**Hand-over after the visit to the rehabilitation equipment supplier**

They supply clinics and care homes and want a powered hip exoskeleton for their catalogue. It is a battery-powered walking aid, worn over clothes, that helps each thigh swing. The wearers are mostly elderly people with weak hips who push a walking frame. They carry their own weight, so the device supports none of it.

**What it must do**
- Assist each hip with 6 N m continuously and 12 N m at peak, and reach 400 degrees/s unloaded.
- Let the thigh swing 100 degrees forward, for sitting, and 20 degrees back. It must also move 30 degrees to either side.
- Leave the legs free to swing when it is off, stopped or faulty.
- Stop both hips at once, from either hand, without relying on software.
- Run for four hours of normal use on a charge.

**Whom and what it must fit**
- Hips 360 to 410 mm wide and thighs 330 to 400 mm round, set by a carer without tools.
- The handles of the walking frame, which are 600 mm apart. The wearer walks between them at any setting.
- Ordinary chairs: at the back it may stand no more than 80 mm off the wearer.
- The supplier's chargers: 25.2 V, 1.5 A, with a 5.5 x 2.5 mm barrel plug.

**Other limits**
- No more than 3 kg, since a frail person has to wear it.
- Indoor use and short trips outside. It must bear splashes, but not immersion.
- No cable may show where it could catch on the frame.

They expect to take 3,000 a year. We are a maker of small drives and orthopaedic goods. We can't wind motors, and our people assemble by hand with simple fixtures, so please allow for both.

# The design

## What the wearer's leg asks for

The device bears no weight, so nothing rigid needs to reach below the thigh. Each drive sits beside the hip joint and pushes on a cuff.

- **At the cuff:** the cuff's pivot lies 57 + 281 = 338 mm from the hip axis. With the leg upright, the peak push is 12 N m / 0.338 m = 36 N.
- **At the back:** with both legs upright and both drives at peak, 71 N acts 0.46 m below the middle of the back plate. That makes 33 N m.
- **At each arm's slide:** 36 N x 0.5 m = 18 N m of twist with the leg about 30 degrees forward, and about 20 when it is also swung well inward.
- **Fault case:** 44 N at the cuff, a quarter over the peak torque.

## Layout: a back unit, two arms, two hips

Battery and main board sit at the small of the back. A curved crossmember carries an arm to each hip, and a lever runs from each drive to the front of the thigh.

| Question | Option | At the brief's limits | Result |
|---|---|---|---|
| Gearing | None | 6 / 0.7 = 8.6 times the chosen motor's torque; at 146 g a motor, about 1.25 kg a side | Too heavy |
| | 50 to 1 | With the same rotor, the leg feels (50/9)² = 31 times the inertia | Leg is not free |
| | One stage, 9 to 1 | 0.7 x 9 x 0.95 = 6.0 N m; 600 rpm / 9 = 400 degrees/s | Chosen |
| Width setting | Plain tube in a clamp | Holds an estimated 14 N m; 20 needed | Slips at peak |
| | Splined tube and clamp | 24 MPa on the splines at 20 N m | Chosen |
| Sideways motion | Rigid lever | At 30 degrees the thigh leaves the cuff by 338 x sin 30 = 169 mm | Blocks the leg |
| | Free hinge under the drive | 40 degrees out, 35 in | Chosen |

## A drive that the leg can turn

We can't wind motors, so I buy a frameless outer-rotor one with a 70 mm stator, rated at 0.7 N m and 1.4 at peak. The planetary stage fits inside the stator's 54 mm bore, which keeps the drive 57 mm thick. It has a 12-tooth sun, three 42-tooth planets and a fixed 96-tooth ring, all of module 0.5.

There is no brake or clutch, so the leg swings free when the current is off, unless a driver has shorted. At peak each planet pin takes 12 N m / (3 x 13.5 mm) = 296 N.

One crossed roller bearing, 30 x 41 x 5, carries the output. Its tilt capacity is about 3 kN x 17.75 mm = 53 N m. With the leg at its inward stop, the cuff lies about as far inboard of the bearing as it lies from the hip axis, so the tilt is about 12 N m.

Six M3 screws clamp hub, bearing ring and carrier together: 6 x 2 kN x 0.15 x 15.8 mm = 28 N m by friction. A dowel backs them.

## Turning without a slot in the drum

A slot for the swinging arm would let in water and fingers. Instead, the hub's arm is cranked under the drum's rim, and the drum's inner face turns with it. Felt fills the seam.

Polyurethane pads stop the hub at 25 degrees back and 110 forward.

The hub is milled from 7075-T6, which yields at about 500 MPa. With the leg fully in, it sees an estimated 146 MPa at peak, and 146 x 14 / 12 = 170 MPa at the 14 N m trip. Die-cast A380 would cost less to machine, but it yields at about 160.

## Hinge, lever and cuff

The hinge's two bushes stand 15.5 mm apart. With the leg at its inward stop, the cuff is only 234 mm from the hip axis, so the peak push rises to 51 N. The bushes then share 51 N x 0.296 m = 15 N m, or 980 N each, which gives 19 MPa over 8 x 6.5 mm. Disc springs take up the side play.

The lever is 8 mm 7075 plate, bent across its thickness. Near the hinge it is about 13 mm wide: 51 N x 269 mm / 128 mm³ = 107 MPa in bending. Stiffness decides the thickness, since a 6 mm lever would bend (8/6)³ = 2.4 times as far. One flat lever serves both legs.

A spherical bearing lets the thigh plate lie flat on the leg. The cuff runs through a loop at each end of the plate.

## Setting the width and loading the back

Each 25 x 2 arm tube slides 40 mm in a 70 mm socket, and 70 mm stays engaged when it is fully out. Two splines take the twist. A hand cam removes the play, and a dog point screw stops the slide at both ends.

The 33 N m enters the back through four M4 screws in pairs 40 mm apart: 33 / (2 x 0.04) = 410 N each. Two 4 mm spars spread it over a 1.5 mm plate, 165 mm high.

## Power, stop and cables

A 25.2 V charger means six lithium-ion cells in series: 21.6 V x 3 Ah = 65 Wh, or 16 W on average over four hours.

Each drive has a red mushroom key on its front. Each key holds one of two series transistors in the supply that both motors share, so either key cuts both. A latch keeps them off until the power is switched off and on. Comparators trip the same line at 6.5 A, about 14 N m.

One 3.6 mm loom runs inside each arm. Its two-turn spiral holds 117 mm of cable in 68 mm of tube, so it can stretch by 40. The motor's winding and the hip's sensors stay on the arm side, and no cable crosses a turning joint.

## How the pieces are made at 3,000 a year

| Pieces | Material | Process | What it asks of the shape |
|---|---|---|---|
| Housing, arm, hub and hinge covers, caps | PC-ABS V0 | Moulded | Draft; slides only in outer covers and caps |
| Thigh plates | PA6-GF30 | Moulded | Loops formed through their windows |
| Rotor bells, cam levers | Aluminium A380 | Die-cast, machined at fits | Draft, and stock on machined faces |
| Output hubs | Aluminium 7075-T6 | Milled from plate | Faces square to the cutter or along the hinge |
| Crossmember, arm tubes | Aluminium 6061-T6 | Bent | One bend each |
| Lugs, arm brackets | Aluminium 6061-T6 | Laser-cut, welded | Flat plate |
| Sockets, drive housings, carriers | Aluminium 7075-T6 | Turned, milled | Main seats cut in one chucking |
| Levers, back plate, spars | Aluminium 7075-T6 | Laser-cut; plate rolled, levers milled | Flat blanks |
| Motor covers | Aluminium 5052-H32 | Drawn | Even 0.8 mm wall |
| Sun and planets | 16MnCr5 | Hobbed, case-hardened | Ground at bearing fits |
| Ring gears | 42CrMo4 | Broached | No heat treatment afterwards |
| Belt, harness, cuffs | Fabric and foam | Die-cut or cut to length, sewn | Flat patterns |

Motors, bearings, battery, keys, buckles and seals are bought.

## Assembly and service

1. Build each drive from its housing outward, and fix it to its arm.
2. Fit the covers, but leave the hinge open.
3. Put the inner shell with the main board on the crossmember, bond and pin the sockets in, slide in the arms and draw the looms through.
4. Lay in the battery and close the rear cover.
5. Screw on the belt, then fit levers, hub covers and cuffs.

To change the battery, four screws free the belt and five more open the housing behind it. The drive's cap unsnaps by hand to reach the driver board.

## Check against the brief

- **Torque and speed:** torque isn't shown. The sums give 6.0 and 12.0 N m, but with nothing to spare on an estimated 95 % efficiency. Whether the drive reaches them, and the closed drum sheds enough heat for 6 N m continuously, is to be tested; if not, it needs a stronger motor. Speed is missed on a low battery: 400 degrees/s at the nominal 21.6 V becomes 400 x 18 / 21.6 = 333 at 3 V a cell. We must buy a winding 1.2 times as fast. It draws 5.6 x 1.2 = 6.7 A at peak, so the 6.5 A trip must rise to 7.8 A, and the motors' 6 A connectors need stronger ones in their place.
- **Swing:** met forward and back, with 110 and 25 degrees for the 100 and 20 asked. Sideways it is missed: the hinge gives 40 out and 35 in, but it lies below the wearer's hip joint and some 110 mm outboard of it. At 30 degrees the cuff must therefore slide about 110 x sin 30 = 55 mm along the thigh, more than a snug cuff can. The lever needs a sliding length, which isn't in the model yet, and then a test on wearers.
- **Free legs:** missed when a driver fails. No brake or clutch holds the legs; the drag is to be tested. But a shorted driver would still brake the leg with the supply cut, since the turning motor feeds the short, and that could trip the wearer. Before release, each motor's leads must run through switches that open whenever the supply is cut. A relay for 5.6 A stands 10 mm or more, and the cap leaves 4.5 mm over the driver board. Flatter switches, such as transistors, have to be worked out, with their place, their heat and a control that the turning motor can't keep alive. The model lacks them.
- **Stop:** met. Either key cuts both drives without software.
- **Four hours:** to be tested. It holds only if the average draw stays near 16 W; above that, the battery must grow.
- **Hip width:** met at the hip axis, with 350 to 426 mm between the hub covers for hips of 360 to 410, set by hand cams. Above and behind it the arms stand further in, so the fit there is to be tested.
- **Thighs:** estimated at 300 to 440 mm, to be tested on wearers.
- **Walking frame:** met, with 464 to 540 mm over the drives and 600 between the handles.
- **Chair:** met. Pad, belt and housing stand 70 mm off the back, and 80 are allowed.
- **Charger:** met, with six cells and a matching socket.
- **Mass:** to be tested. The target estimate is 2.6 kg, but adding up the pieces gives close to 3 kg, which would leave no slack, and the switches in the motors' leads come on top. So weight must come out before release, first from the housing's 2 mm walls.
- **Splashes:** to be tested. The main seams have foam, felt or O-rings, and the boards in the drums are varnished.
- **Cables:** met, none shows.
- **Our shop:** met. Motors are bought, and assembly needs presses, jigs and hand tools.

Before release, the output hub must pass a fatigue test, since a break in mid-step could make the wearer fall.

I accept these weak spots:
- The lever's tip gives an estimated 12 mm at 44 N, which softens the assistance.
- The slides point forward, so the hip axes move 12 mm forward from the narrowest setting to the widest.

design.py (build123d, millimetres) builds the pieces and their assembly, and ends with product, the parts list, where each made piece names the folder of its shop programs. Its other words: bodies: what moves as one, the first standing still; joins: how the copies of a body hold; joints: a tree, each at 0 in the pose drawn; stops: copies that meet at the end of a range; couples: gears, screws, belts and cables; cables: drawn only; order: each copy with the way it comes from, and how far; show: about six seconds of the product at work; stands: false if it is held, hung or bolted down; mounted: what a wall, door or bench holds; yearly: how many are made in a year; spec: the ratings, loads, sizes and flows of such a product; drives: what moves each axis; tools: tool points with their payload. Part 1 of 5:

FILE: design.py
"""Powered hip exoskeleton: a lumbar housing, two sliding arms, two geared hip drives, thigh levers, belt and harness."""

import functools
import math

from build123d import *


# ---------------------------------------------------------------- pose and ranges
# Trunk frame: origin midway between the hips, x to the wearer's right, y forward, z up the spine.
RIGHT, LEFT = 1, -1
SIDES = (RIGHT, LEFT)
HIP_HEIGHT = 346.8  # above the lowest edge of the cuffs
LEAN = 15
FLEXION = {RIGHT: 19, LEFT: 35}  # thigh against trunk
ABDUCTION = {RIGHT: -21, LEFT: 11}
TILT, ROLL = {RIGHT: 8, LEFT: -14}, {RIGHT: -18, LEFT: 0}  # the thigh plate on its ball: about the screw, and about its own normal
FLEXION_RANGE = (-25, 110)
ABDUCTION_RANGE = (-35, 40)  # wider than the leg goes in walking, or when it crosses the other
TILT_RANGE, ROLL_RANGE, SWIVEL_RANGE = 20, 20, 10  # thigh plate, each way: about its screw, its normal and the thigh's axis
SLIDE_TRAVEL = 40  # 354 to 430 between the drives

# ---------------------------------------------------------------- frame and width slides
# Socket frame: origin in the collar's outer face, z along the slide, x forward.
COLLAR_AT = (134, -106, 121)  # right side
SWEEP, DROOP = 18, 6  # the sockets point forward and down
CROSS_D, CROSS_WALL, CROSS_BEND_R = 32, 1.5, 150  # crossmember
LOOM_HOLE_D, LOOM_HOLE_X, LOOM_HOLE_DIP = 16, 13, 45  # the looms' plugs, 15.4 wide, pass these holes in its lower front
LUG_T, LUG_AT, LUG_SCREWS, LUG_EDGE, LUG_THREAD = 8, 82, (7, -33), 5, 10
BELT_SPACER = (4.3, 8, 10)  # bore, outside, length
COLLAR_D, COLLAR_W, COLLAR_SLIT = 35, 9, 2.5
SOCKET_L, SOCKET_D, SOCKET_BORE = 70, 28.8, 25.14  # anodised, the bore has 0.1 of play
WAIST_D, SOCKET_WAISTS = 27.4, [(13, 16), (26, 42), (55, 60)]  # adhesive goes on the lands behind the first and the last; the first traps what is wiped toward the jaws
SOCKET_PIN, SOCKET_PINS, PIN_GRIP = (3, 4, 5.2, 1.8), (45, 52), 0.08
JAW_RELIEF = (-9, 2)  # the slot that frees three quarters of the collar: where it ends, and its width
SPLINE_W, SPLINE_R, SPLINE_FROM, SPLINE_LEAD = 5, 11.4, 12, 2
KEYWAY_R, KEYWAY_PLAY, KEYWAY_FLANK = 11.25, 0.1, 0.8  # the floor of the tube's grooves, which leave its wall closed; anodising takes half of the play; above the flank the edge is broken
STOP_SCREW, STOP_AT, STOP_GROOVE_W = (4, 6, 2.5, 1.3), COLLAR_W / 2, 3  # thread, length, and its dog point's diameter and length; in the collar's fixed quarter, under the cam lever
CLAMP_X, CLAMP_EAR, CLAMP_EAR_END, CLAMP_HOLE = 22, 6, 26.5, 3.4  # bolt's place, half the height over the ears, their tip
CLAMP_WASHER = (3.2, 9, 0.8)  # one under the bolt's head, one under the cam
# The bolt is set so that the last 0.6 of the cam's 0.8 draws the slit in: 0.4 shuts the bore's play, the rest gives 1000 N, which holds 14 N m.
CAM_R, CAM_THROW, CAM_PAST, CAM_OPEN = 5, 0.8, 8, 100  # the cam closes past centre
CAM_PIN_D, CAM_PIN_PLAY, CAM_SIDE = 5, 0.03, 0.3  # the barrel nut; the lever is so much narrower than the collar, a side
CAM_SLOT = (28, 3.4, 9, -30)  # it clears the bolt and 2 mm of spare tip: the cutter's diameter and width, its centre's distance and direction from the nut
BAND_T, BAND_WRAP, BAND_TAIL = 3.1, 10, 37  # the cam lever lies round the collar
BAND_DRAFT, PADDLE_DRAFT, CAM_CORE_D = 3.5, 1, 3.6  # it is die-cast, and parted in the band's middle
PADDLE_L, PADDLE_H = 23, 17
TUBE_D, TUBE_WALL, TUBE_BEND_R, TUBE_LEAD = 25, 2, 56, 0.5  # arm tube, precision drawn to h9, which slides as it comes; its bend starts 5 outside the collar
TUBE_INSIDE, TUBE_CORNER, TUBE_END = 110, 41, (54, 11)  # length in the socket, collar to corner, end in the drive's frame

# ---------------------------------------------------------------- lumbar housing
SHELL_WALL, SHELL_GAP = 2, 1
GASKET_W, BAND_SEAL = 1.6, (1, 12)  # foam tape 1.5 thick: its width in the seam; as squeezed round the crossmember, and its width there
DRAFT, WALL_DRAFT, RIB_DRAFT, PIN_DRAFT, RIB_T = 1, 2, 0.5, 0.6, 1.2  # bosses, the inner shell's walls, ribs, core pins; a rib's tip
HOUSING_ROWS = [  # x, front, parting, back, top, crease, bottom
    (0, -107, -142, -163, 154, 72, 45),
    (24, -105.5, -140, -161.5, 154, 72.5, 45.5),
    (46, -100, -134.5, -157, 152.5, 75, 48.5),
    (66, -96, -128, -151, 151, 82, 56),
    (80, -95, -123.5, -147, 149.5, 92, 70),
    (92, -94, -119.5, -143, 148, 104, 89),
    (103, -92.5, -116, -139.5, 146, 113, 101),
    (114, -90, -112.5, -135, 144, 116, 102),
    (138, -83, -104.5, -126.5, 141.5, 115, 99.5),
]
HOUSING_SHOULDER = 16  # height of the cover's rounded top edge
COVER_SCREWS = [(48, 63), (72, 101)]  # x and z, each side
TIE_SEAT, TIE_WELL, TIE_BOSS, INSERT_BOSS, INSERT_HOLE = 21, 6.2, 7, 8.4, (4, 3.8)  # one screw clamps both halves on the crossmember's middle, which is its spacer
CRADLE_X, CRADLE_PLAY, PACK_FOAM = (8, 24), 0.3, (54, 2, 6)  # the battery's ribs, each side, bear on the cans, which end at 32.5; foam strips as squeezed
CRADLE_Z, END_WALL_Z, PACK_BOARD = ((40, 55.2), (95, 109)), (40, 72), (56, 2, 22)  # lower and upper saddles; the flat walls at the pack's ends; its protection board
PORT_X, PORT_Y, PORT_D, PORT_LAND, PORT_PANEL = 73, -115, 12.2, 18, 3.4  # power button right, charging socket left
CELL_PITCH, PACK_HALF, PACK_AT = 18.5, 34.5, (-126.5, 59)  # 18650 cells, 18.4 x 65; y and z of the lowest
MAIN_BOARD, MAIN_BOARD_AT = (60, 90, 1.6), (-111, 101)  # y of its underside, z of its middle
MAIN_EAR, MAIN_TIE_HOLE = (53, (-24, -11.5)), 11.5  # it brings the battery's plug out beside the pack, where fingers reach it
MAIN_NOTCH = (22.5, (-7, 9))  # the battery's upper saddles pass the board here
MAIN_SCREWS = [(x, y) for x in (-26, 26) for y in (-41, 41)] + [(49.5, -20.5)]
MAIN_PLUGS = [("Loom", LOOM_HOLE_X, -7, 90), ("Loom", -LOOM_HOLE_X, -7, 90), ("Battery", 42.5, -14.8, 0), ("Signal", 25, -21.5, 0), ("Charger", -24, -19, 180)]
BATTERY_PINS, BATTERY_PIN_D = [(MAIN_PLUGS[2][1] + side * 2.5, MAIN_PLUGS[2][2]) for side in SIDES], 1.8  # XT30UPB
CONNECTORS = {  # as sold; width, depth and height of the socket, and how far the plug stands out
    "Loom": ("Pico-Lock 2.0 locking connector, 6-way, 5 A", 16, 7.7, 2, 2),
    "Motor": ("Pico-Lock 2.0 locking connector, 4-way, 6 A", 12, 7.7, 2, 2),
    "Charger": ("Pico-Lock 2.0 locking connector, 2-way, 6.5 A", 8, 7.7, 2, 2),
    "Battery": ("XT30 upright connector, 15 A", 10.2, 9, 5.2, 8),
    "Sensor": ("JST SH connector, 4-way", 6, 4.3, 2.9, 2),
    "Key": ("JST SH connector, 3-way", 5, 4.3, 2.9, 2),
    "Level": ("JST SH connector, 5-way", 7, 4.3, 2.9, 2),
    "Signal": ("JST SH connector, 2-way", 4, 4.3, 2.9, 2),
}
LOOM_D, PHASE_D, SIGNAL_D, CORES_D, BATTERY_LEAD_D = 3.6, 1.3, 1, 1.4, 1.8
COIL_R, COIL_PITCH, COIL_TURNS = 7.6, 34, 2  # each loom comes heat-set to a spiral, which stretches with the slide
GROMMET, BUNG_D, BUNG_L = (19, 1, 17, 0.8), 23, 8  # outer and inner lip, across and thick; the bung in each arm tube grips the loom

# ---------------------------------------------------------------- arm and drive covers
# Drive frame: origin on the hip axis at the inner face, z outward, x toward the arm.
DRIVE_X, DRIVE_R = 177, 43.5
COVER_WALL, SHUT_OFF = 1.6, 3  # the least slope where a mould's halves shut on one another
ARM_ROWS = [  # along the seam from the collar: half width, draft; the inner cover's depth and fullness; the outer one's, and the height of its straight wall
    (0.5, 16, 8, 16, 0.56, 16, 0.56, 0),
    (26, 16, 5, 17, 0.56, 14.8, 0.58, 0),
    (52, 17.5, 4, 17, 0.62, 14.6, 0.66, 0),
    (77, 20, 3, 16.5, 0.7, 15, 0.85, 0),
    (100, 23.3, 2, 15.8, 0.8, 16.8, 0.92, 1),
    (114, 26.4, 1.2, 13.1, 0.85, 20, 0.9, 3),
    (128, 30.1, 1, 10.6, 0.9, 26, 0.85, 10),
    (146, 34.9, 1, 8.6, 0.92, 42, 0.7, 29),  # from here the flanks run straight onto the drum
    (158, 38.1, 1, 8.2, 0.92, 42, 0.7, 29),
]
SEAM_TWIST = (27, 56)  # toward the collar the seam turns so far round the tube, over this length, to stay on the mould's outline
ARM_RIBS, ARM_RIB_W = (118, 144), 14  # x of the ribs that grip the tube
ARM_SCREWS, SHROUD_SCREWS = (104, 16), (60, 19.5)  # x and y, each side of the tube
CAP_SEAM, CAP_SLOPE, CAP_TOP = 36.5, 4, 55  # the seam falls toward the arm
CAP_RIM, CAP_TIP, CAP_LAND = (42.9, 12), (54, 52), 0.8  # radius of the rim, and of its corners; the blunt tip's place and radius; the rim's upright edge
CAP_CREST = (30, 76, 52)  # where the facet would reach the top: radius, direction of the flanks, and the tip's place
CAP_ROOF = [(29, CAP_TOP), (43, 48), (57, 30)]  # radius and z; it arches from the round flat down to the tip
CAP_FLAT_D, CAP_FLAT_STEP = 56, 0.5
CAP_SEAT, LIP, LIP_PLAY = (1.9, 2.5, 5), (3.3, 4.5), 0.1  # the opening inside the rim, its ledge's thickness and its draft; the lip's inside, and its height
CAP_SEAL = (1, 0.8, 1.3)  # the O-ring's cord; width and depth of its rebate
CAP_BARBS, BARB, BARB_RAMP = (0, 90, 165, 270), (7, 0.6), 55  # angles, clear of the skirt's pads; width and reach; slope of the catching face to the pull, so that the cap comes off by hand
LEVEL_KEY, LEVEL_KEY_AT, LEVEL_KEY_PROUD = (8, 13), (16, 20, -55), 0.4  # the lit key: size; its place along the flank, z and slant
STOP_KEY, STOP_HEAD, STOP_KEY_AT = 14, (18, 0.8, 3.5), (22, 20)  # bezel; mushroom head, its travel and height; place along the flank, and z
KEY_BEZEL, KEY_DEPTH, KEY_PLAY = (1, 0.6), 3.2, 0.1  # each key's bezel is bonded in a recess: its width and depth; the body goes through the wall
SKIRT_Z, HORN_X = 6.4, (28, 37)  # the drum's closed wall ends in a flat rim; the inner cover's two horns slope up to it
SKIRT_SCREWS, SKIRT_PADS, SKIRT_PAD = (180,), (120, 180, 240), (6, 2, 4)  # a screw holds the drum on the drive, and three pads centre it: their width, thickness under the head, and reach below it
SMALL_SCREW = (2.4, 4.4, 6.6, 1.8)  # hole, well and boss for a cover's small screws, and the hole that they tap
LARGE_SCREW = (3.2, 5.8, 8.6, 2.3, 5.8)  # the same for the shroud screws, and the boss round that hole
HUB_COVER_Z, HUB_COVER_BEVEL = -1.8, (8, 5)  # the drum's inner face turns with the hub; width and height of its bevel
HUB_COVER_PLAY, HUB_COVER_RING_R = 1, 22.5  # the ring bears on the hub
HUB_COVER_SCREW_R, HUB_COVER_ANGLES, HUB_COVER_SEAT = 13, (60, 180, 300), 5
NOSE_R, NOSE_HALF, NOSE_TAPER, NOSE_EDGE_R = 10.4, 19.8, 13, 8  # the drum runs out in a nose: its radius and half width at the hinge, its flanks' angle, and their edges
NOSE_SLOPES, NOSE_HEEL_R = {1: 22, -1: 62}, 14  # of its outer and its inner face
NOSE_BACK_R, NOSE_SLOT = 45.4, (4.7, 57, 7.5)  # it stands off the drum; the lever's slot: half width, x of its outer end, z of its inner one
NOSE_SCREWS = (46.8, 18)
WIPER, WIPER_R, WIPER_ENDS = (1.6, 1.5), 42.7, (56, 65)  # felt tape on the drum's rim fills the seam, 0.1 squeezed; the angles where its two lengths end

# ---------------------------------------------------------------- hip drive
PRESS_FIT, LIGHT_FIT = 0.02, 0.01  # a pressed seat is so much under its size; the small bearings' seats less
JOURNAL_FIT, BUSH_OVER, BOND_PLAY = 0.005, 0.04, 0.02  # pressed journals are so much over their size (k5); the hinge's bushes as sold; a seat for retaining compound
DOWEL_OVER, SLIP_FIT, LEAD_IN = 0.01, 0.03, 0.3  # dowels (m6), and the holes that they slip into, are over; the chamfer of a pin's hole
CORE_DRAFT, CAST_STOCK, CAST_R = 5, 0.4, 1  # die castings: draft, stock on machined faces, inside corners
BRACKET_Z, BRACKET_R, TONGUE = (7.5, 13.5), (28, 39.5), (24, 16, 76)  # the arm's plate; half widths and end of its tongue
BRACKET_NECK, LEAD_SLOTS, LOOM_SLIT = (47, 27.7), ((43, 4.2), (47, 2.7)), (59, 2.5)  # x and half width of each
TONGUE_PLAY = 0.15  # a side, in the tube's slots
DRIVE_PCR, DRIVE_SCREWS, DRIVE_DOWELS = 33, (-39, -15, 15, 39), (-27, 27)  # radius, then angles
DOWEL_DEPTH = 4.5  # each dowel is pressed down to the step at the end of its reamed hole
LEAD_HOLE = (32, 6)  # the motor's leads: radius and diameter
PAD = (9, 6, 3)  # stop pad of polyurethane, 95 Shore A
BASE_Z, BASE_R = (13.5, 19), 38.7
OUT_BEARING, OUT_BEARING_Z = (30, 41, 5), 14.5
RING_LANDS = (16.6, 19)  # radii up to which a shoulder bears on its inner ring, and from which on its outer
RING_NIP = 0.15  # housing and carrier end so far short of the rings' faces, so that retainer and hub clamp even a ring 0.075 under width
RETAINER_R, RETAINER_T, RETAINER_SCREW_R, RETAINER_THREAD = 27, 2, 23.3, 4.7  # six M2.5
SUN_BEARING, SUN_BEARING_Z = (5, 11, 5), 19.3  # 685
BELL_BEARING, BELL_BEARING_Z = (5, 10, 4), 34.7  # MR105; both run on the sun's ground steel
STATOR_D, STATOR_BORE, STATOR_Z, WINDING, SLOTS, POLES = 70, 54, (22, 32), 2, 36, 42
ROTOR_R, ROTOR_Z = (35.35, 36.5, 37.7), (21.5, 35)  # magnets' face, ring's bore, ring's outside
MODULE, SUN_TEETH, PLANET_TEETH, RING_TEETH, SHIFT, BACKLASH = 0.5, 12, 42, 96, 0.4, 0.04
RATIO = 1 + RING_TEETH / SUN_TEETH
PLANET_R = MODULE * (SUN_TEETH + PLANET_TEETH) / 2
PLANETS = (0, 120, 240)
GEAR_Z, RING_Z, RING_D = (25.5, 33.5), (23.5, 33.5), 52
RING_PIN_R, RING_PIN_ANGLES, RING_NOTCH, RING_NOTCH_W = 24.8, (90, 270), 1.8, 2.04
SUN_Z, SUN_CLIP, SUN_SHANK, SUN_KNURL, SUN_LEAD = (17.4, 42.9), (4.8, 0.6), 4.5, 0.04, 0.6  # the shank is knurled so much over; the teeth's lead-in
CARRIER_R, CARRIER_Z, POST_R, POST_D = 22.5, (21.5, 24.9, 34.1), 18.3, 7  # flange's underside, its floor, top of the posts
PLANET_PIN_D, PLANET_PIN_Z, NEEDLE_D, WASHER_T = 4, (21, 37), 8, 0.5  # HK0408 on a hardened dowel
PLANET_RECESS = (5.5, 8.2, 2.7)  # in each face, to lighten it: radii and depth
CARRIER_PLATE_T, PLATE_SCREW = 2.5, (2.7, 5.6)  # hole and countersink for M2.5
SHAFT_BORE, HUB_SCREW_R, HUB_THREAD, HUB_DOWEL = 15, 12, 6, (3, 8, 10.8)
HUB_DOWEL_SLOT = (3.06, 4.2)  # it runs radially, so that only the bearing centres the hub
HUB_R, HUB_Z, HUB_HALF, HUB_FLOOR, HUB_NECK = 27, (7, 12), 12.5, 13, (41, 47)  # the arm narrows to the fork between the last two
CRANK_X, CRANK_T, CRANK_HEEL_R = (30.5, 55.5), 5, 12.5  # the arm is cranked in under the drum's rim: from and to, thickness; its heel follows the nose up to the fork
CRANK_CHANNEL, CRANK_ROOT_R = (35.5, 46.5), 2.5  # the drum's wall stands in this; the lug inside it meets the stop pads
HUB_WEB, HUB_WEB_R, HUB_WEB_FROM = 1.6, (17.4, 25), 52  # away from the arm the disc only carries the magnet: thickness, between which radii, and from which angle
FORK_HOLE, FORK_HOLE_AT = 4.5, (52.5, 7)  # drilled through the fork's foot: diameter; x and z
HUB_SLOPE, HUB_EDGE_R = 5, 1  # of the channel's and the fork's walls, which are milled along the hinge; of the lug's edge and the pocket's floor
BELL_Z, BELL_HOLES, BELL_RIM_R, BELL_CONE = (42.5, 44), (17, 10), 35.2, (28.3, 36)  # web; radius and diameter of its six windows; the cone's upper radius and lower z
MAGNET = (6, 2.5, 43)
CAN_T, CAN_BORE, CAN_CONE, CAN_BEND_R, CAN_HOLE = 0.8, (38.2, 38.8), ((38.2, 36.6), (28.7, 45.5)), 3, 35  # motor cover, a drawn cup: radii round the rotor and on the housing; its cone's ends, inside
CAN_SCREWS, CAN_SCREW_Z, CAN_GAP = (-21, 21), 15.45, 0.15  # its mouth stops short of the bracket
CAN_LEAD = (0.4, 20)  # the mouth's lead-in for the O-ring: width and angle
DRIVER_D, DRIVER_T, DRIVER_SCREW_R, DRIVER_SCREWS, HEAT_PAD_T = 52, 1, 23.2, (85, 205, 325), 2
STANDOFF = (4, 1.6, 5, 0.3)  # clinched in the cover: diameter, height, and its head's; the board lies on three, and so squeezes the heat pad by a fifth
HEAT_PAD_D = (36, 57)
DRIVER_PLUGS = {"Loom": (18, 0), "Motor": (18.5, -66), "Signal": (21, -100), "Sensor": (21, 45), "Key": (21, 70), "Level": (21, -124)}  # radius and angle
SENSOR_BOARD, SENSOR_AT, SENSOR_SCREWS, SENSOR_PLUG = (11, 23, 1), (34, 66), (-8.6, 1), 7.6  # hip angle sensor: size, radius and angle
ANGLE_MAGNET = (49, 54, 1.5)  # a ring on the output hub

# ---------------------------------------------------------------- thigh lever and cuff
HINGE_R, HINGE_Z, FORK_GAP, FORK_HALF, CHEEK_HALF, CHEEK_R = 57, 20.5, 9, 10, 8, 7
BUSH, HINGE_SHIM = (8, 10, 6.5, 15, 1), (8.1, 16, 0.3)  # flanged bush: bore, outside, length, flange and its thickness; the spring's steel seat on it
HINGE_SPRING, HINGE_SQUEEZE = (8.2, 16, 0.6, 1.05), 0.2  # disc spring at its free height; a pair takes up the side play, which would knock at each step
TRUNNION_BORE, TRUNNION_SPIGOT, TRUNNION_HEAD, TRUNNION_PLAY = 4.1, (6, 3.5), (12, 1), 0.02  # one M4 bolt clamps two on the lever with 4 kN
LEVER_T, LEVER_EDGE_R, EYE_R, EYE_NOSE = 8, 2, 6.5, (10.4, 2.2)  # the nose's flat, to its corner, and that corner's radius
LEVER_REACH, LEVER_TIP_IN, LEVER_TIP_W, LEVER_THREAD = 281, 86, 13, 10  # hinge to cuff pivot, along and inward
LEVER_OUTER = [(-7.5, 6.5, 4), (5, 6.5, 8), (17, 8.5, 20), (127, -14, 600), (237, -19, 300), (LEVER_REACH + LEVER_TIP_W / 2, -14, 26)]  # corners and their radii
LEVER_INNER = [(LEVER_REACH - LEVER_TIP_W / 2, -28, 14), (237, -32, 300), (127, -31, 600), (28, -13, 20), (17, -6.5, 8)]
LEVER_GROOVE, GROOVE_CUTTER = [(50, -24.5), (125, -39.5), (236, -45)], (40, 3.8)  # it lightens the inner edge, where bending asks least: the cutter's path, diameter and width
CUFF_D, CUFF_H, CUFF_T, CUFF_AHEAD = 120, 62, 2, 72  # ahead: thigh's axis to pivot
CUFF_FLAP, CUFF_TAIL = 255, 36  # directions of its outer and its inner end: they lap by 145 mm, so it closes round thighs of 300 to 440
CUFF_STEP = (150, 60)  # where it starts to pass under itself, and the turn that this takes
TAPE_T, CUFF_TAPE, BELT_TAPE = 1, (50, 80, 180), (100, 60, 160)  # hook and loop, each as closed; width, length of the hook and of the loop; 40 mm of a cuff's lap hold 140 N
CUFF_TAB = (40, 40, 5)  # the pull tab on the flap's end: degrees, height and corner radius
CUFF_PAD = (70, 54, 5)  # degrees, height, thickness
PLATE_T, PLATE_ARC, PLATE_WING = 2, 110, 26  # thigh plate; its ends stand off the cuff
PLATE_EDGE = [(18, 26, 20), (31, 35.5, 8), (49, 35.5, 8), (65, 20, 5)]  # seen from the front: x, half its height, and the corner's radius
PLATE_LOOP, LOOP_BAR_T, LOOP_RAIL, CUFF_PLAY = (35, 43), 2.4, 3, 0.5  # the cuff runs through a loop at each end of the plate, behind a window: its x
PLATE_LUG_R, PLATE_GUSSET, PLATE_CORE, SEAT_PLAY = 8.5, 22, (2.2, 13, 63.5), 0.06  # the lug is cored from behind: width, height and y of the roof
PIVOT_D, PIVOT_L, PIVOT_RING, PIVOT_BALL, PIVOT_SPACER = 5, 12, (13, 5), (10.4, 8), (5.1, 6.5, 1.9)  # the shoulder; diameter and width of the spherical bearing's ring and ball; the spacers leave 0.2 of end play

# ---------------------------------------------------------------- belt and harness
BELT_BACK = 106  # behind the hip axis
BELT_PLAN = [(0, SWEEP, 120), (62, 90 - SWEEP, 97), (48, 90, 105), (60, 0, 0)]  # from the spine round to the front: straight, turn, radius
PANEL_HALF, PANEL_Z, PANEL_T, PANEL_CORNER_R = 96, (3, 232), 1.5, 3
WINDOW_W, WINDOW_Z, WINDOW_R = 66, (146, 183), 4
LUMBAR_HALF, LUMBAR_Z, LUMBAR_T, LUMBAR_HOLE, LUMBAR_PAD_T = 66, (40, 205), 1.5, 4.5, 10
VENT_W, VENT_Z, VENT_R = 56, (54, 82), 8  # between the spars
# Two spars spread the drives' reaction over the plate's height. At 33 N m the plate sees 100 MPa, or 170 if only its edges are loaded; half of that at the rated torque.
SPAR_T, SPAR_PLAY = 4, 0.5  # they lie in slots of the pad
SPAR = [(-3.5, 48, 3), (3.5, 48, 3), (9.5, 92, 20), (13.5, 142, 20), (11.5, 194, 3), (4.5, 194, 3), (-3.5, 97, 20)]  # from the end of the plate's curve, and height
SPAR_SCREWS, SPAR_SCREW = [(0.5, 54), (7.8, 188)], (2.6, 4.5)  # they hold the plate to each spar's tips; hole and countersink for M2
MESH_RUN, MESH_Z = (84, 160), ((6, 230), (19, 223))  # along the belt; bottom and top at each end
WING_FROM, WING_T, WING_Z, WING_LAP = 148, PANEL_T, ((18, 224), (52, 200), (52, 184)), 45  # bottom and top: behind, at the flank and in front
MESH_STAY, WING_STAY, STAY_W, BELT_MIDDLE = (126, 190), (((183, 98), (228, 124)), 130), 9, 118  # places along the belt, and height; the second wing stay lies on the flank's padding
BINDING_W = 8  # tape along the upper and lower edge of back panel and mesh
WING_PAD = ((166, 268), (184, 136), 5)  # foam inside each wing: from and to, its height at each, and its thickness
FLANK_Z, FLANK_PAD, FLANK_SEAM = (50, 198), ((-11, 58), 5), 26  # the padded flank: its foam's ends, from the start of the belt's straight, and thickness; where its quilting seam starts
FLANK_EDGE, FLANK_DIP = (7, 48, 60), (5, 40, 1.5)  # its cover's rolled edges: radius, and turn behind and in front; the seam's shoulders, their turn, and its floor's radius
CINCH_W, CINCH_Z, CINCH_FROM, CINCH_LOCK_AT, CINCH_TAIL = 25, 178, 176, 2, (12, 27)  # the strap that draws the belt's upper edge in; its tail's turn and length
PULL_RING, PULL_RING_DROOP = (33, 17, 3.4), 28  # D ring, on its middle line: bar and depth; its wire
WEBBING_T, LOOP_R, LOOP_CLOSE, LOOP_SEWN, LOOP_PLAY = 1, 1.85, 25, 12, 0.1
WAIST_STRAP_W, WAIST_STRAP_Z, WAIST_STRAP_FROM, BUCKLE_SPAN, WAIST_TAIL = 38, 132, 62, 28, 30  # the tail: degrees round the flank
BACK_STRAP_W, SIDE_STRAP_W, CHEST_STRAP_W = 20, 25, 15
HOOK_SPAN, HOOK_T, HOOK_BAR, HOOK_SLOT, HOOK_CHEEK = 21, 2, 3, 4.5, 3.5  # span: from bar to bar
HOOK_PRONG = (4, 2.6, 2.2)  # its width, the mouth beside its tip, and the barb there; 120 MPa at a pull of 50 N
BACK_HOOK_Z, BACK_LOCK_AT, BACK_BEND_R, KEEPER_AT, TAB_L = 241, 8, 60, 128, 24
SIDE_HOOK_AT, SIDE_HOOK_RISE, SIDE_LOCK_RUN = (180, 222), 38, 22
STRAP_TAIL, STRAP_TAIL_SKEW = 300, 50
CHEST_STRAP_AT, CHEST_BUCKLE_SPAN, CHEST_BUCKLE_SWING = 26, 21, 122
CHEST_RUN, CHEST_L = [(30, -14, 40)], 129
CHEST_RETURN, CHEST_LOOP, CHEST_TAIL = 31, (80, 4, 7, 18), [(9, -75, 3), (8, 160, 7), (5, 0, 0)]  # its spare length comes back up; the loop's slope, foot radius, flank and crown radius
KEEPER_L = {BACK_STRAP_W: 12, CHEST_STRAP_W: 6}
YOKE_AT, YOKE_TILT, YOKE_RIM = (0, -85, 450), 22, 6
YOKE_LAYERS = {"lining": (0, 0.5), "pad": (0.5, 4), "cover": (4.5, 0.5)}  # what lies under each, and its thickness
YOKE_OUTER = [(0, 0), (42, 0, 100), (108, 62, 140), (172, 190, 500), (278, 345, 14)]  # the right half of its blank
YOKE_INNER = [(238, 372, 14), (126, 212, 500), (68, 100, 80), (35, 64, 45), (0, 64)]
YOKE_FOLD = ((71, 49), 63, 126, 76)  # a point of the line where it starts over the shoulder, heading, turn, radius


# ================================================================ frames
def sin(degrees):
    return math.sin(math.radians(degrees))


def cos(degrees):
    return math.cos(math.radians(degrees))


def tan(degrees):
    return math.tan(math.radians(degrees))


def polar(radius, degrees):
    return radius * cos(degrees), radius * sin(degrees)


def handed(vector, side):
    x, y, z = vector
    return Vector(side * x, y, z)


TRUNK = Pos(0, 0, HIP_HEIGHT) * Rot(-LEAN, 0, 0)
SLIDE_WAY = Vector(cos(DROOP) * cos(SWEEP), cos(DROOP) * sin(SWEEP), -sin(DROOP))
ARM_CORNER = Vector(COLLAR_AT) + SLIDE_WAY * TUBE_CORNER
ARM_ANGLE = math.degrees(math.atan2(-ARM_CORNER.Y, ARM_CORNER.Z))  # back from the trunk's axis
LEVER_LEAD = math.degrees(math.asin(CUFF_AHEAD / (HINGE_R + LEVER_REACH)))  # the lever runs ahead of the thigh


def socket_frame(side):
    """At the collar's outer face: z along the slide, x forward."""
    return Location(Plane(handed(COLLAR_AT, side), handed((-sin(SWEEP), cos(SWEEP), 0), side), handed(SLIDE_WAY, side)))


def drive_frame(side):
    return Location(Plane((side * DRIVE_X, 0, 0), (0, -sin(ARM_ANGLE), cos(ARM_ANGLE)), (side, 0, 0)))


def output_angle(flexion):
    """The right lever's direction in its drive's frame."""
    return 180 + flexion + LEVER_LEAD - ARM_ANGLE


def output_frame(side):
    return drive_frame(side) * Rot(0, 0, side * output_angle(FLEXION[side]))


def lever_frame(side):
    """On the hinge pin: x down the lever, y outward."""
    return output_frame(side) * Pos(HINGE_R, 0, HINGE_Z) * Rot(90, 0, 0) * Rot(0, 0, ABDUCTION[side])


def cuff_frame(side):
    """On the thigh's axis: z up the thigh, y forward."""
    pivot = Location(Plane((LEVER_REACH, -LEVER_TIP_IN - PIVOT_L / 2, 0), (0, side, 0), (-1, 0, 0)))
    return lever_frame(side) * pivot * Rot(TILT[side] - LEVER_LEAD, 0, 0) * Rot(0, side * ROLL[side], 0) * Pos(0, -CUFF_AHEAD, 0)


def point_in(frame, *point):
    return (frame * Pos(*point)).position


def way_in(frame, *way):
    return point_in(frame, *way) - frame.position


def left_hand(part):
    return part.mirror(Plane.XZ)


def on_side(frame, side):
    """A frame of the right side, or its twin on the left, whose y runs the other way."""
    return Location(Plane(*(handed(v, side) for v in (frame.position, way_in(frame, 1, 0, 0), way_in(frame, 0, 0, 1)))))


FLIP = Rot(180, 0, 0)


# ================================================================ sketches
def rounded_outline(corners):
    """A face through (x, y) or (x, y, corner radius)."""
    edges, ends = [], []
    for before, corner, after in zip(corners[-1:] + corners[:-1], corners, corners[1:] + corners[:1]):
        at, radius = Vector(corner[:2]), corner[2] if len(corner) > 2 else 0
        back, on = (Vector(before[:2]) - at).normalized(), (Vector(after[:2]) - at).normalized()
        half = back.get_angle(on) / 2
        ends.append((at + back * (radius / tan(half)), at + on * (radius / tan(half))))
        if radius:
            edges.append(Edge.make_three_point_arc(ends[-1][0], at + (back + on).normalized() * (radius / sin(half) - radius), ends[-1][1]))
    edges += [Edge.make_line(a[1], b[0]) for a, b in zip(ends, ends[1:] + ends[:1]) if (a[1] - b[0]).length > 1e-6]
    face = Face(Wire(edges))
    return face if face.normal_at().Z > 0 else -face


def chamfered(corners):
    """The points of a turned section; a third number is the chamfer at that corner."""
    points = []
    for before, corner, after in zip(corners[-1:] + corners[:-1], corners, corners[1:] + corners[:1]):
        at = Vector(corner[:2])
        cut = [at + (Vector(p[:2]) - at).normalized() * corner[2] for p in (before, after)] if len(corner) > 2 else [at]
        points += [(p.X, p.Y) for p in cut]
    return points


def half_section(corners):
    return Face(Wire.make_polygon([(r, 0, z) for r, z in chamfered(corners)]))


def slab(x, y, z):
    """A box between the pairs of limits."""
    return Solid.make_box(x[1] - x[0], y[1] - y[0], z[1] - z[0], Plane((x[0], y[0], z[0])))


def disc(diameter, z, at=(0, 0)):
    return Solid.make_cylinder(diameter / 2, z[1] - z[0], Plane((*at, z[0])))


def cone(diameter, z, at=(0, 0), draft=DRAFT):
    """A boss or a well with draft: that wide at the first z, wider toward the second."""
    high = abs(z[1] - z[0])
    return Solid.make_cone(diameter / 2, diameter / 2 + high * tan(draft), high, Plane((*at, z[0]), (1, 0, 0), (0, 0, z[1] - z[0])))


def pilot_hole(diameter, z, at):
    """A moulded hole that a screw taps: it has that size half way from its mouth, the first z, to its floor."""
    return cone(diameter - abs(z[1] - z[0]) * tan(PIN_DRAFT), z[::-1], at, PIN_DRAFT)


def lead_in(diameter, z, at, into):
    """The chamfer at the mouth of a hole that runs from z upward (into 1) or downward (-1)."""
    return Solid.make_cone(diameter / 2 + LEAD_IN, diameter / 2 - LEAD_IN, 2 * LEAD_IN, Plane((*at, z), (1, 0, 0), (0, 0, into)))


def rib(x, y, z, draft=RIB_DRAFT):
    """A box with draft: it has those limits at the first y, and widens toward the second."""
    def rim(at, grow):
        return Wire.make_polygon([(x[i] + grow * (2 * i - 1), at, z[k] + grow * (2 * k - 1)) for i, k in ((0, 0), (1, 0), (1, 1), (0, 1))])

    return Solid.make_loft([rim(y[0], 0), rim(y[1], abs(y[1] - y[0]) * tan(draft))], ruled=True)


def upright_rib(x, y, z, draft=RIB_DRAFT):
    """It has those limits at the first z, and widens toward the second."""
    return Rot(90, 0, 0) * rib(x, z, (-y[1], -y[0]), draft)


def ring_section(bore, outside, z):
    return half_section([(bore / 2, z[0]), (outside / 2, z[0]), (outside / 2, z[1]), (bore / 2, z[1])])


def oblong(x, y, radius):
    return rounded_outline([(x[0], y[0], radius), (x[1], y[0], radius), (x[1], y[1], radius), (x[0], y[1], radius)])


def arc_slot(radius, width, start, end):
    with BuildSketch() as slot:
        SlotArc(Edge.make_three_point_arc(*(polar(radius, a) for a in steps(start, end, 2))), width)
    return slot.sketch.face()


def round_face(diameter, at=(0, 0)):
    return Face(Wire.make_circle(diameter / 2, Plane((*at, 0))))


def rod(diameter, start, way, length):
    return Solid.make_cylinder(diameter / 2, length, Plane(Vector(start), z_dir=Vector(way)))


def between(rows, x):
    """A row at x, on a smooth curve that passes through the given rows and never overshoots them."""
    rates = [[(v - u) / (b[0] - a[0]) for u, v in zip(a, b)] for a, b in zip(rows, rows[1:])]
    slopes = [rates[0], *([2 * p * q / (p + q) if p * q > 0 else 0 for p, q in zip(a, b)] for a, b in zip(rates, rates[1:])), rates[-1]]
    k = max(0, min(sum(row[0] <= x for row in rows) - 1, len(rows) - 2))
    h = rows[k + 1][0] - rows[k][0]
    t = (x - rows[k][0]) / h
    return [(1 + 2 * t) * (1 - t) ** 2 * a + t * (1 - t) ** 2 * h * p + t * t * (3 - 2 * t) * b + t * t * (t - 1) * h * q for a, b, p, q in zip(rows[k], rows[k + 1], slopes[k], slopes[k + 1])]


def steps(start, end, count):
    return [start + (end - start) * k / count for k in range(count + 1)]


# ================================================================ cloth and webbing
# A soft piece is a pattern: its flat blank, its thickness, and folds (point where the fold starts, heading, turn, inner radius).
def fold_length(fold, thick):
    return math.radians(abs(fold[2])) * (fold[3] + thick / 2)


def fold_frame(fold):
    return Pos(*fold[0]) * Rot(0, 0, fold[1])


def fold_turn(fold, thick, share=1):
    """Where the cloth lies after that share of a fold, in the fold's frame."""
    centre = thick + fold[3] if fold[2] > 0 else -fold[3]
    return Pos(0, 0, centre) * Rot(0, -fold[2] * share, 0) * Pos(-fold_length(fold, thick) * share, 0, -centre)


def after_folds(folds, thick):
    """Takes flat points beyond the last fold to their place."""
    place = Location()
    for fold in folds:
        place = place * fold_frame(fold) * fold_turn(fold, thick) * fold_frame(fold).inverse()
    return place


def folded(blank, thick, folds):
    far, runs, rest = 2000, [], blank
    for k, fold in enumerate(folds):
        frame, length = fold_frame(fold), fold_length(fold, thick)
        count = max(8, round(length / 5))
        place, flat = after_folds(folds[:k], thick) * frame, frame.inverse() * rest
        runs += [place * Solid.extrude(face, (0, 0, thick)) for face in (flat & Pos(-far / 2, 0) * Face.make_rect(far, far)).faces()]
        spans = [(flat & Edge.make_line((x, -far), (x, far))).bounding_box() for x in steps(0, length, count)]
        cuts = [Wire.make_polygon([(s.min.X, y, z) for y, z in ((s.min.Y, 0), (s.max.Y, 0), (s.max.Y, thick), (s.min.Y, thick))]) for s in spans]
        if all(abs(s.min.Y - spans[0].min.Y) + abs(s.max.Y - spans[0].max.Y) < 1e-5 for s in spans):
            runs.append(place * Solid.revolve(Face(cuts[0]), abs(fold[2]), Axis((0, 0, thick + fold[3] if fold[2] > 0 else -fold[3]), (0, -fold[2], 0))))
        else:
            runs.append(place * Solid.make_loft([fold_turn(fold, thick, n / count) * cut for n, cut in enumerate(cuts)]))
        rest = frame * (flat & Pos(length + far / 2, 0) * Face.make_rect(far, far)).face()
    runs.append(after_folds(folds, thick) * Solid.extrude(rest, (0, 0, thick)))
    return runs[0].fuse(*runs[1:], tol=1e-3) if folds else runs[0]


def laid_out(run, thick):
    """Length and folds of a straight band from (straight, turn, inner radius[, heading of the fold])."""
    length, folds = 0, []
    for straight, turn, radius, *heading in run:
        length += straight
        if turn:
            folds.append(((length, 0), heading[0] if heading else 0, turn, radius))
            length += fold_length(folds[-1], thick) / cos(folds[-1][1])
    return length, folds


def band(width, run, thick=WEBBING_T):
    length, folds = laid_out(run, thick)
    return rounded_outline([(0, -width / 2), (length, -width / 2), (length, width / 2), (0, width / 2)]), thick, folds


# Webbing goes round a bar, comes back and is sewn onto itself.
LOOP_BACK = ((LOOP_R + WEBBING_T / 2) * (1 + cos(LOOP_CLOSE)) - 2.5 * (1 - cos(LOOP_CLOSE)) - WEBBING_T - LOOP_PLAY) / sin(LOOP_CLOSE)
LOOP_REACH = (LOOP_R + WEBBING_T / 2 + 2.5) * sin(LOOP_CLOSE) + LOOP_BACK * cos(LOOP_CLOSE)
LOOP_START = [(LOOP_SEWN, -LOOP_CLOSE, 2), (LOOP_BACK, 180 + LOOP_CLOSE, LOOP_R)]
FROM_LOOP = (after_folds(laid_out(LOOP_START, WEBBING_T)[1], WEBBING_T) * Pos(laid_out(LOOP_START, WEBBING_T)[0], 0)).inverse()
BAR_HEIGHT = LOOP_R + WEBBING_T


def loop_end(straight):
    return [(straight, 180 + LOOP_CLOSE, LOOP_R), (LOOP_BACK, -LOOP_CLOSE, 2), (LOOP_SEWN, 0, 0)]


def run_end(run):
    length, folds = laid_out(run, WEBBING_T)
    return after_folds(folds, WEBBING_T) * Pos(length, 0)


def fold_onto(frame, target, radius):
    """The step of a run that takes webbing from the plane of frame into the plane of target."""
    seen = frame.inverse() * target
    normal = way_in(seen, 0, 0, 1)
    turn = -math.copysign(normal.get_angle(Vector(0, 0, 1)), normal.X)
    heading = math.degrees(math.atan(normal.Y / normal.X))
    return seen.position.dot(normal) / normal.X - (radius + WEBBING_T * (turn > 0)) * tan(abs(turn) / 2) / cos(heading), turn, radius, heading


def sewn(pattern, holes=()):
    """The folded piece; holes are faces of the flat, on its first two straights or the fold between them."""
    blank, thick, folds = pattern
    part = folded(blank, thick, folds)
    for hole in holes:
        start, length, radius = folds[0][0][0], fold_length(folds[0], thick), folds[0][3]
        share = min(max((hole.center().X - start) / length, 0), 1)
        place = Pos(start, 0) * fold_turn(folds[0], thick, share) * Pos(length * share, 0)
        flat = Pos(-start - length * share, 0) * hole
        if 0 < share < 1:  # its sides run toward the fold's axis
            half = flat.bounding_box().max.X
            wide = math.tan(half / (radius + thick / 2)) / half
            part -= place * Solid.make_loft([Pos(0, 0, z) * flat.outer_wire().transform_geometry(Matrix([[wide * (radius + z), 0, 0, 0], [0, 1, 0, 0], [0, 0, 1, 0]])) for z in (-8, thick + 1)], ruled=True)
        else:
            part -= place * Pos(0, 0, -1) * Solid.extrude(flat, (0, 0, thick + 2))
    return part


def belt_frame(station, out=0):
    """On the belt's outer face at that distance from the spine: x along it to the right and forward, y up, z outward."""
    frame = Location(Plane((0, -BELT_BACK, 0), (1, 0, 0), (0, -1, 0)))
    for straight, turn, radius in BELT_PLAN:
        frame *= Pos(min(station, straight) if turn else station, 0)
        station -= straight
        if station <= 0 or not turn:
            break
        angle = min(turn, math.degrees(station / radius))
        frame = frame * Pos(0, 0, -radius) * Rot(0, angle, 0) * Pos(0, 0, radius)
        station -= math.radians(turn) * radius
        if station <= 0:
            break
    return frame * Pos(0, 0, out)


def belt_run(start, end, out, slack=0):
    """The run of a layer whose inner face lies that far outside the belt's plan; slack lengthens it at the wearer's side."""
    run, at, lead = [], 0, 0
    for k, (straight, turn, radius) in enumerate(BELT_PLAN):
        lead += max(0, (min(end, at + straight) if turn else end) - max(start, at)) + slack * (k == 2)
        at += straight
        arc = min(end, at + math.radians(turn) * radius) - max(start, at)
        at += math.radians(turn) * radius
        if turn and arc > 0:
            run.append((lead, -math.degrees(arc / radius), radius + out))
            lead = 0
    return run + [(lead, 0, 0)]


BELT_FRONT = sum(straight + math.radians(turn) * radius for straight, turn, radius in BELT_PLAN)


# ================================================================ frame
def cross_plane(side, along):
    """Square to the crossmember at that distance from its middle: z outboard, x forward."""
    corner = Vector(COLLAR_AT) - SLIDE_WAY * (COLLAR_AT[0] / SLIDE_WAY.X)
    half, inward = SLIDE_WAY.get_angle(Vector(1, 0, 0)), Vector(0, SLIDE_WAY.Y, SLIDE_WAY.Z).normalized()
    angle = min(half, math.degrees(along / CROSS_BEND_R))
    way = Vector(cos(angle), 0, 0) + inward * sin(angle)
    at = corner + inward * CROSS_BEND_R * (1 / cos(half) - cos(angle)) + Vector(CROSS_BEND_R * sin(angle), 0, 0)
    return on_side(Location(Plane(at + way * (along - math.radians(angle) * CROSS_BEND_R), Vector(0, 0, 1).cross(way), way)), side)


CROSS_TURN = 2 * SLIDE_WAY.get_angle(Vector(1, 0, 0))
CROSS_ARC = math.radians(CROSS_TURN / 2) * CROSS_BEND_R
CROSS_HALF = CROSS_ARC + COLLAR_AT[0] / SLIDE_WAY.X - CROSS_BEND_R * tan(CROSS_TURN / 2) - COLLAR_W


def loom_hole(side):
    """Where a loom enters the crossmember, and the way in."""
    frame = cross_plane(side, LOOM_HOLE_X)
    out = way_in(frame, cos(LOOM_HOLE_DIP), -side * sin(LOOM_HOLE_DIP), 0)
    return frame.position + out * (CROSS_D / 2), -out


TIE_FRAME = Pos(cross_plane(RIGHT, 0).position) * Rot(-90, 0, 0)  # in the crossmember's middle, z toward the wearer


def stop_screw_frame(side):
    """At its dog point, z to the rear."""
    return socket_frame(side) * Pos(-SPLINE_R, 0, -STOP_AT) * Rot(0, -90, 0)


def socket_pin_frames(side):
    """Under the crossmember, z downward."""
    return [socket_frame(side) * Pos(0, -side * CROSS_D / 2, -along) * Rot(side * 90, 0, 0) for along in SOCKET_PINS]

def make_crossmember():
    ends = [cross_plane(side, along).position for side, along in ((LEFT, CROSS_HALF), (LEFT, CROSS_ARC), (RIGHT, 0), (RIGHT, CROSS_ARC), (RIGHT, CROSS_HALF))]
    with BuildPart() as tube:
        with BuildLine() as path:
            Line(*ends[:2])
            ThreePointArc(*ends[1:4])
            Line(*ends[3:])
        with BuildSketch(Plane(cross_plane(LEFT, CROSS_HALF))):
            Circle(CROSS_D / 2)
            Circle(CROSS_D / 2 - CROSS_WALL, mode=Mode.SUBTRACT)
        sweep(path=path.line)
        for side in SIDES:
            at, way = loom_hole(side)
            add(rod(LOOM_HOLE_D, at - way, way, CROSS_D / 3), mode=Mode.SUBTRACT)
        add(TIE_FRAME * disc(3.4, (-CROSS_D, CROSS_D)), mode=Mode.SUBTRACT)
        add([frame * disc(SOCKET_PIN[0], (-2 * CROSS_WALL, 1)) for side in SIDES for frame in socket_pin_frames(side)], mode=Mode.SUBTRACT)
    return tube.part


LUG_FRONT = (socket_frame(RIGHT).inverse() * belt_frame(PANEL_HALF, -PANEL_T)).position.X - BELT_SPACER[2]


def lug_outline():
    top, bottom = LUG_SCREWS[0] + LUG_EDGE, LUG_SCREWS[1] - LUG_EDGE
    plate = rounded_outline([(LUG_FRONT, bottom, 1), (LUG_FRONT, top, 1), (0, top), (-2, -CROSS_D / 2 - 3, 1), (14, -22, 6), (14, bottom, 3)])
    return (plate - round_face(CROSS_D)).face()


def make_frame_lug():  # welded to the crossmember, it takes the belt's screws
    with BuildPart() as lug:
        extrude(lug_outline(), LUG_T / 2, both=True)
        for y in LUG_SCREWS:
            add(rod(4, (LUG_FRONT, y, 0), (-1, 0, 0), LUG_THREAD), mode=Mode.SUBTRACT)  # M4
            add(rod(3.3, (LUG_FRONT, y, 0), (-1, 0, 0), LUG_THREAD + 2), mode=Mode.SUBTRACT)
    return lug.part


def lug_frame(side):
    return socket_frame(side) * Pos(0, 0, -LUG_AT - LUG_T / 2) * Rot(0 if side == RIGHT else 180, 0, 0)


def belt_screw_frames(out):
    """z points at the wearer; the origin lies that far outside the belt's plan."""
    depth = (socket_frame(RIGHT).inverse() * belt_frame(PANEL_HALF, out)).position.X
    return [lug_frame(side) * Pos(depth, y, 0) * Rot(0, 90, 0) for side in SIDES for y in LUG_SCREWS]


def collar_outline():
    with BuildSketch() as outline:
        Circle(COLLAR_D / 2)
        add(oblong((0, CLAMP_EAR_END), (-CLAMP_EAR, CLAMP_EAR), 1))
        fillet(outline.vertices().filter_by(lambda v: abs(abs(v.Y) - CLAMP_EAR) < 1e-3 and v.X < COLLAR_D / 2), 1.5)
    return outline.sketch.face()


SOCKET_MOUTH = [(SOCKET_BORE / 2 + 0.8, 0), (SOCKET_BORE / 2, -0.8)]
SPLINE_NOSE = [(SOCKET_BORE / 2, -SPLINE_FROM), (SPLINE_R - 0.2, -SPLINE_FROM - SPLINE_LEAD)]


def spline(side):
    root = SOCKET_BORE / 2 + 0.5
    nose = Solid.revolve(half_section([(0, 0), (SOCKET_BORE / 2, 0), *SPLINE_NOSE, (0, SPLINE_NOSE[1][1])]), 360, Axis.Z)
    return slab((-SPLINE_W / 2, SPLINE_W / 2), sorted((side * SPLINE_R, side * root)), (-SOCKET_L, -SPLINE_FROM)) - nose


def make_slide_socket():
    """Splined guide and slit collar in one; it is bonded into the crossmember, where two pins in its lower spline clock and retain it. The jaws are drawn as machined, before the cam draws them in."""
    with BuildPart() as socket:
        extrude(collar_outline(), COLLAR_W, (0, 0, -1))
        revolve(half_section([(0, -COLLAR_W), (SOCKET_D / 2, -COLLAR_W), (SOCKET_D / 2, -SOCKET_L, 0.6), (0, -SOCKET_L)]), Axis.Z)
        revolve([ring_section(WAIST_D, COLLAR_D, (-end, -start)) for start, end in SOCKET_WAISTS], Axis.Z, mode=Mode.SUBTRACT)
        revolve(half_section([(0, 0), *SOCKET_MOUTH, (SOCKET_BORE / 2, -SOCKET_L), (0, -SOCKET_L)]), Axis.Z, mode=Mode.SUBTRACT)
        add([spline(side) for side in SIDES])
        add(slab((0, CLAMP_EAR_END), (-COLLAR_SLIT / 2, COLLAR_SLIT / 2), (-COLLAR_W, 0)), mode=Mode.SUBTRACT)
        add(slab((JAW_RELIEF[0], COLLAR_D), (-COLLAR_D, COLLAR_D), (-COLLAR_W - JAW_RELIEF[1], -COLLAR_W)), mode=Mode.SUBTRACT)
        add(rod(CLAMP_HOLE, (CLAMP_X, -CLAMP_EAR, -COLLAR_W / 2), (0, 1, 0), 2 * CLAMP_EAR), mode=Mode.SUBTRACT)
        add(rod(STOP_SCREW[0], (0, 0, -STOP_AT), (-1, 0, 0), COLLAR_D), mode=Mode.SUBTRACT)  # M4
        add([rod(SOCKET_PIN[0], (0, -COLLAR_D / 2, -along), (0, 1, 0), COLLAR_D) for along in SOCKET_PINS], mode=Mode.SUBTRACT)  # through both splines, so that it serves either side
    return socket.part


CAM_CENTRE = Vector(CLAMP_X + CAM_THROW * sin(CAM_PAST), CLAMP_EAR + CLAMP_WASHER[2] + CAM_R)
CAM_PIN = (CLAMP_X, CAM_CENTRE.Y + CAM_THROW * cos(CAM_PAST))
CAM_SLOT_AT = tuple(Vector(CAM_PIN) + Vector(polar(*CAM_SLOT[2:])))[:2]
BAND_R, BAND_Z = (COLLAR_D / 2 + 0.15, COLLAR_D / 2 + BAND_T), (CAM_SIDE - COLLAR_W, -CAM_SIDE)
TAIL_PLANE = Plane((*polar(BAND_R[0], 180 + BAND_WRAP), 0), (*polar(1, 270 + BAND_WRAP), 0), (*polar(1, 180 + BAND_WRAP), 0))


def cam_lever_outline(z):
    """The cam, the band round the collar and its straight tail, all tangent. They have their sizes beside the bolt's slot, where the cam bears."""
    inset = band_inset(z)
    toward_cam, end = math.degrees(math.atan2(CAM_CENTRE.Y, CAM_CENTRE.X)), 180 + BAND_WRAP
    inner, outer = (toward_cam + math.degrees(math.acos(reach / CAM_CENTRE.length)) for reach in (BAND_R[0] + CAM_R, BAND_R[1] - CAM_R))
    tail = TAIL_PLANE.x_dir * (BAND_TAIL - inset)
    with BuildLine() as outline:
        inside = CenterArc((0, 0), BAND_R[0] + inset, end, inner - end)
        cam = CenterArc(CAM_CENTRE, CAM_R - inset, inner + 180, outer - inner + 180)
        outside = CenterArc((0, 0), BAND_R[1] - inset, outer, end - outer)
        Line(inside @ 1, cam @ 0)
        Line(cam @ 1, outside @ 0)
        Polyline(outside @ 1, outside @ 1 + tail, inside @ 0 + tail, inside @ 0)
    return Pos(0, 0, z) * outline.wire()


def band_inset(z):
    return (abs(z + COLLAR_W / 2) - CAM_SLOT[1] / 2) * tan(BAND_DRAFT)


def paddle():
    """It goes on from the tail's inboard edge."""
    inset, thick = band_inset(BAND_Z[0]), BAND_R[1] - BAND_R[0]
    root, end, tip = BAND_TAIL - PADDLE_H, BAND_TAIL - inset, -COLLAR_W - PADDLE_L
    outline = rounded_outline([(root, BAND_Z[0]), (root + 0.8, tip, 3.5), (end - 4, tip + 3, 12), (end - 0.2, -COLLAR_W - 4, 20), (end, BAND_Z[0])])
    wedge = rib((0, 2 * BAND_TAIL), (BAND_Z[0], tip - 1), (inset, thick - inset), -PADDLE_DRAFT)
    return TAIL_PLANE * (Solid.extrude(outline, (0, 0, thick)) & wedge)


def cam_lever_casting():
    middle = -COLLAR_W / 2
    with BuildPart() as casting:
        add(Solid.make_loft([cam_lever_outline(z) for z in (BAND_Z[0], middle, BAND_Z[1])], ruled=True))
        add(paddle())
        add([cone(CAM_CORE_D, (middle, z), CAM_PIN, CORE_DRAFT) for z in BAND_Z], mode=Mode.SUBTRACT)
    return casting.part


def make_right_cam_lever():
    cutter, wide, *_ = CAM_SLOT
    with BuildPart() as lever:
        add(cam_lever_casting())
        add(disc(CAM_PIN_D + CAM_PIN_PLAY, BAND_Z, CAM_PIN), mode=Mode.SUBTRACT)
        add(disc(cutter, ((-COLLAR_W - wide) / 2, (wide - COLLAR_W) / 2), CAM_SLOT_AT), mode=Mode.SUBTRACT)  # the bolt swings in it
    return lever.part


def make_left_cam_lever():
    return left_hand(make_right_cam_lever())


# ================================================================ lumbar housing
def housing_row(x, wall=0):
    """Front, parting, back, top, crease and bottom at x, that far inside the skin."""
    rows = [(-r[0], *r[1:]) for r in HOUSING_ROWS[:0:-1]] + HOUSING_ROWS
    _, front, parting, back, top, crease, bottom = between(rows, x)
    steep = math.hypot(1, (between(rows, x + 4)[6] - between(rows, x - 4)[6]) / 8)
    return front - wall, parting, back + wall, top - wall, crease + wall * steep * 0.3, bottom + wall * steep


def quarter(start, corner, end, full=0.58):
    start, corner, end = Vector(start), Vector(corner), Vector(end)
    return Edge.make_bezier(start, start + (corner - start) * full, end + (corner - end) * full, end)


def cover_section(x, wall):
    """Rounded shoulder, crowned face, crease and bevel."""
    _, parting, back, top, crease, bottom = housing_row(x, wall)
    rim, neck = parting + OVERRUN + wall / 4, min(1, abs(x) / HOUSING_ROWS[-3][0]) ** 4
    shoulder, edge = (x, back + 0.5, top - HOUSING_SHOULDER + wall - 3 * neck), (x, back + neck, crease)
    return Wire([
        quarter((x, rim, top), (x, shoulder[1] + 0.3, top), shoulder),
        quarter(shoulder, (x, back - 0.5, (shoulder[2] + crease) / 2), edge),
        quarter(edge, (x, back + 14 - 7 * neck - wall / 2, bottom + 0.5), (x, rim, bottom), 0.85 - 0.2 * neck),
        Edge.make_line((x, rim, bottom), (x, rim, top)),
    ])


def shell_section(x, wall):
    """A tray with a flat floor against the belt; it becomes round at the sockets."""
    front, parting, _, top, _, bottom = housing_row(x, wall)
    neck = min(1, abs(x) / HOUSING_ROWS[-2][0]) ** 4
    rim, radius, full = parting - OVERRUN - wall / 4, 7 + 11 * neck - wall, 0.9 - 0.3 * neck
    lean = (front - rim) * tan(WALL_DRAFT) * (1 - neck)
    return Wire([
        quarter((x, rim, top), (x, front, top - lean), (x, front, top - lean - radius), full),
        Edge.make_line((x, front, top - lean - radius), (x, front, bottom + lean + radius)),
        quarter((x, front, bottom + lean + radius), (x, front, bottom + lean), (x, rim, bottom), full),
        Edge.make_line((x, rim, bottom), (x, rim, top)),
    ])


def housing_body(section, wall):
    end = HOUSING_ROWS[-1][0]
    return Solid.make_loft([section(x, wall) for x in steps(-end, end, 34)])


def past_rim(way):
    """All that lies forward of the cover's rim (1), or behind the inner shell's (-1)."""
    end = HOUSING_ROWS[-1][0] + 4
    rim = Edge.make_spline([(x, housing_row(x)[1] - way * SHELL_GAP / 2, 0) for x in steps(-end, end, 36)])
    corners = [rim @ 1, rim @ 1 + rim % 1 * 60, (200, -130 + 100 * way, 0), (-200, -130 + 100 * way, 0), rim @ 0 - rim % 0 * 60, rim @ 0]
    return Solid.extrude(Face(Wire([rim, *Wire.make_polygon(corners, close=False).edges()])), (0, 0, 200))


def beyond_housing(short=0):
    """All that lies outboard of the housing's ends."""
    return [socket_frame(side) * slab((-150, 150), (-150, 150), (-COLLAR_W - 0.5 - short, 120)) for side in SIDES]


def round_crossmember():
    return [socket_frame(side) * disc(CROSS_D + 2 * BAND_SEAL[0], (-COLLAR_W - 20, 0)) for side in SIDES]


def bulkhead_frame(side):
    """On the crossmember's axis, where the cover's bulkhead meets the inner shell's end wall: x to the right, y along the pull."""
    return Pos(point_in(socket_frame(side), 0, 0, -COLLAR_W - 0.5 - SHELL_WALL / 2)) * Rot(0, side * DROOP, 0)


def along_pull(point):
    """z along the moulds' pull, toward the wearer."""
    return Pos(point) * Rot(-90, 0, 0)


def cover_screw_frames():
    return [along_pull((side * x, housing_row(x)[1], z)) for side in SIDES for x, z in COVER_SCREWS]


def port_frame(side):
    """On the lower flank, z outward."""
    slope = (housing_row(PORT_X + 5)[5] - housing_row(PORT_X - 5)[5]) / 10
    return on_side(Location(Plane((PORT_X, PORT_Y, housing_row(PORT_X)[5]), (0, 1, 0), (slope, 0, -1))) * Rot(0, WALL_DRAFT, 0), side)


def cell_places():
    y, z = PACK_AT
    return [(y - column * CELL_PITCH * cos(30), z + CELL_PITCH * (row + column / 2)) for column in (0, 1) for row in range(3)]


OVERRUN = 1.8  # each half's skin runs so far past the parting, where it is trimmed
PACK_FRONT, PACK_REAR = PACK_AT[0] + CELL_PITCH / 2, PACK_AT[0] - CELL_PITCH * (cos(30) + 0.5)
PACK_BOTTOM, PACK_STEP = PACK_AT[1] - CELL_PITCH / 2, PACK_AT[1] + 2.5 * CELL_PITCH
MAIN_FRAME = Pos(0, *MAIN_BOARD_AT) * Rot(90, 0, 0)


def each_side(x, y, z, shape=slab):
    return [shape(x, y, z), shape((-x[1], -x[0]), y, z)]
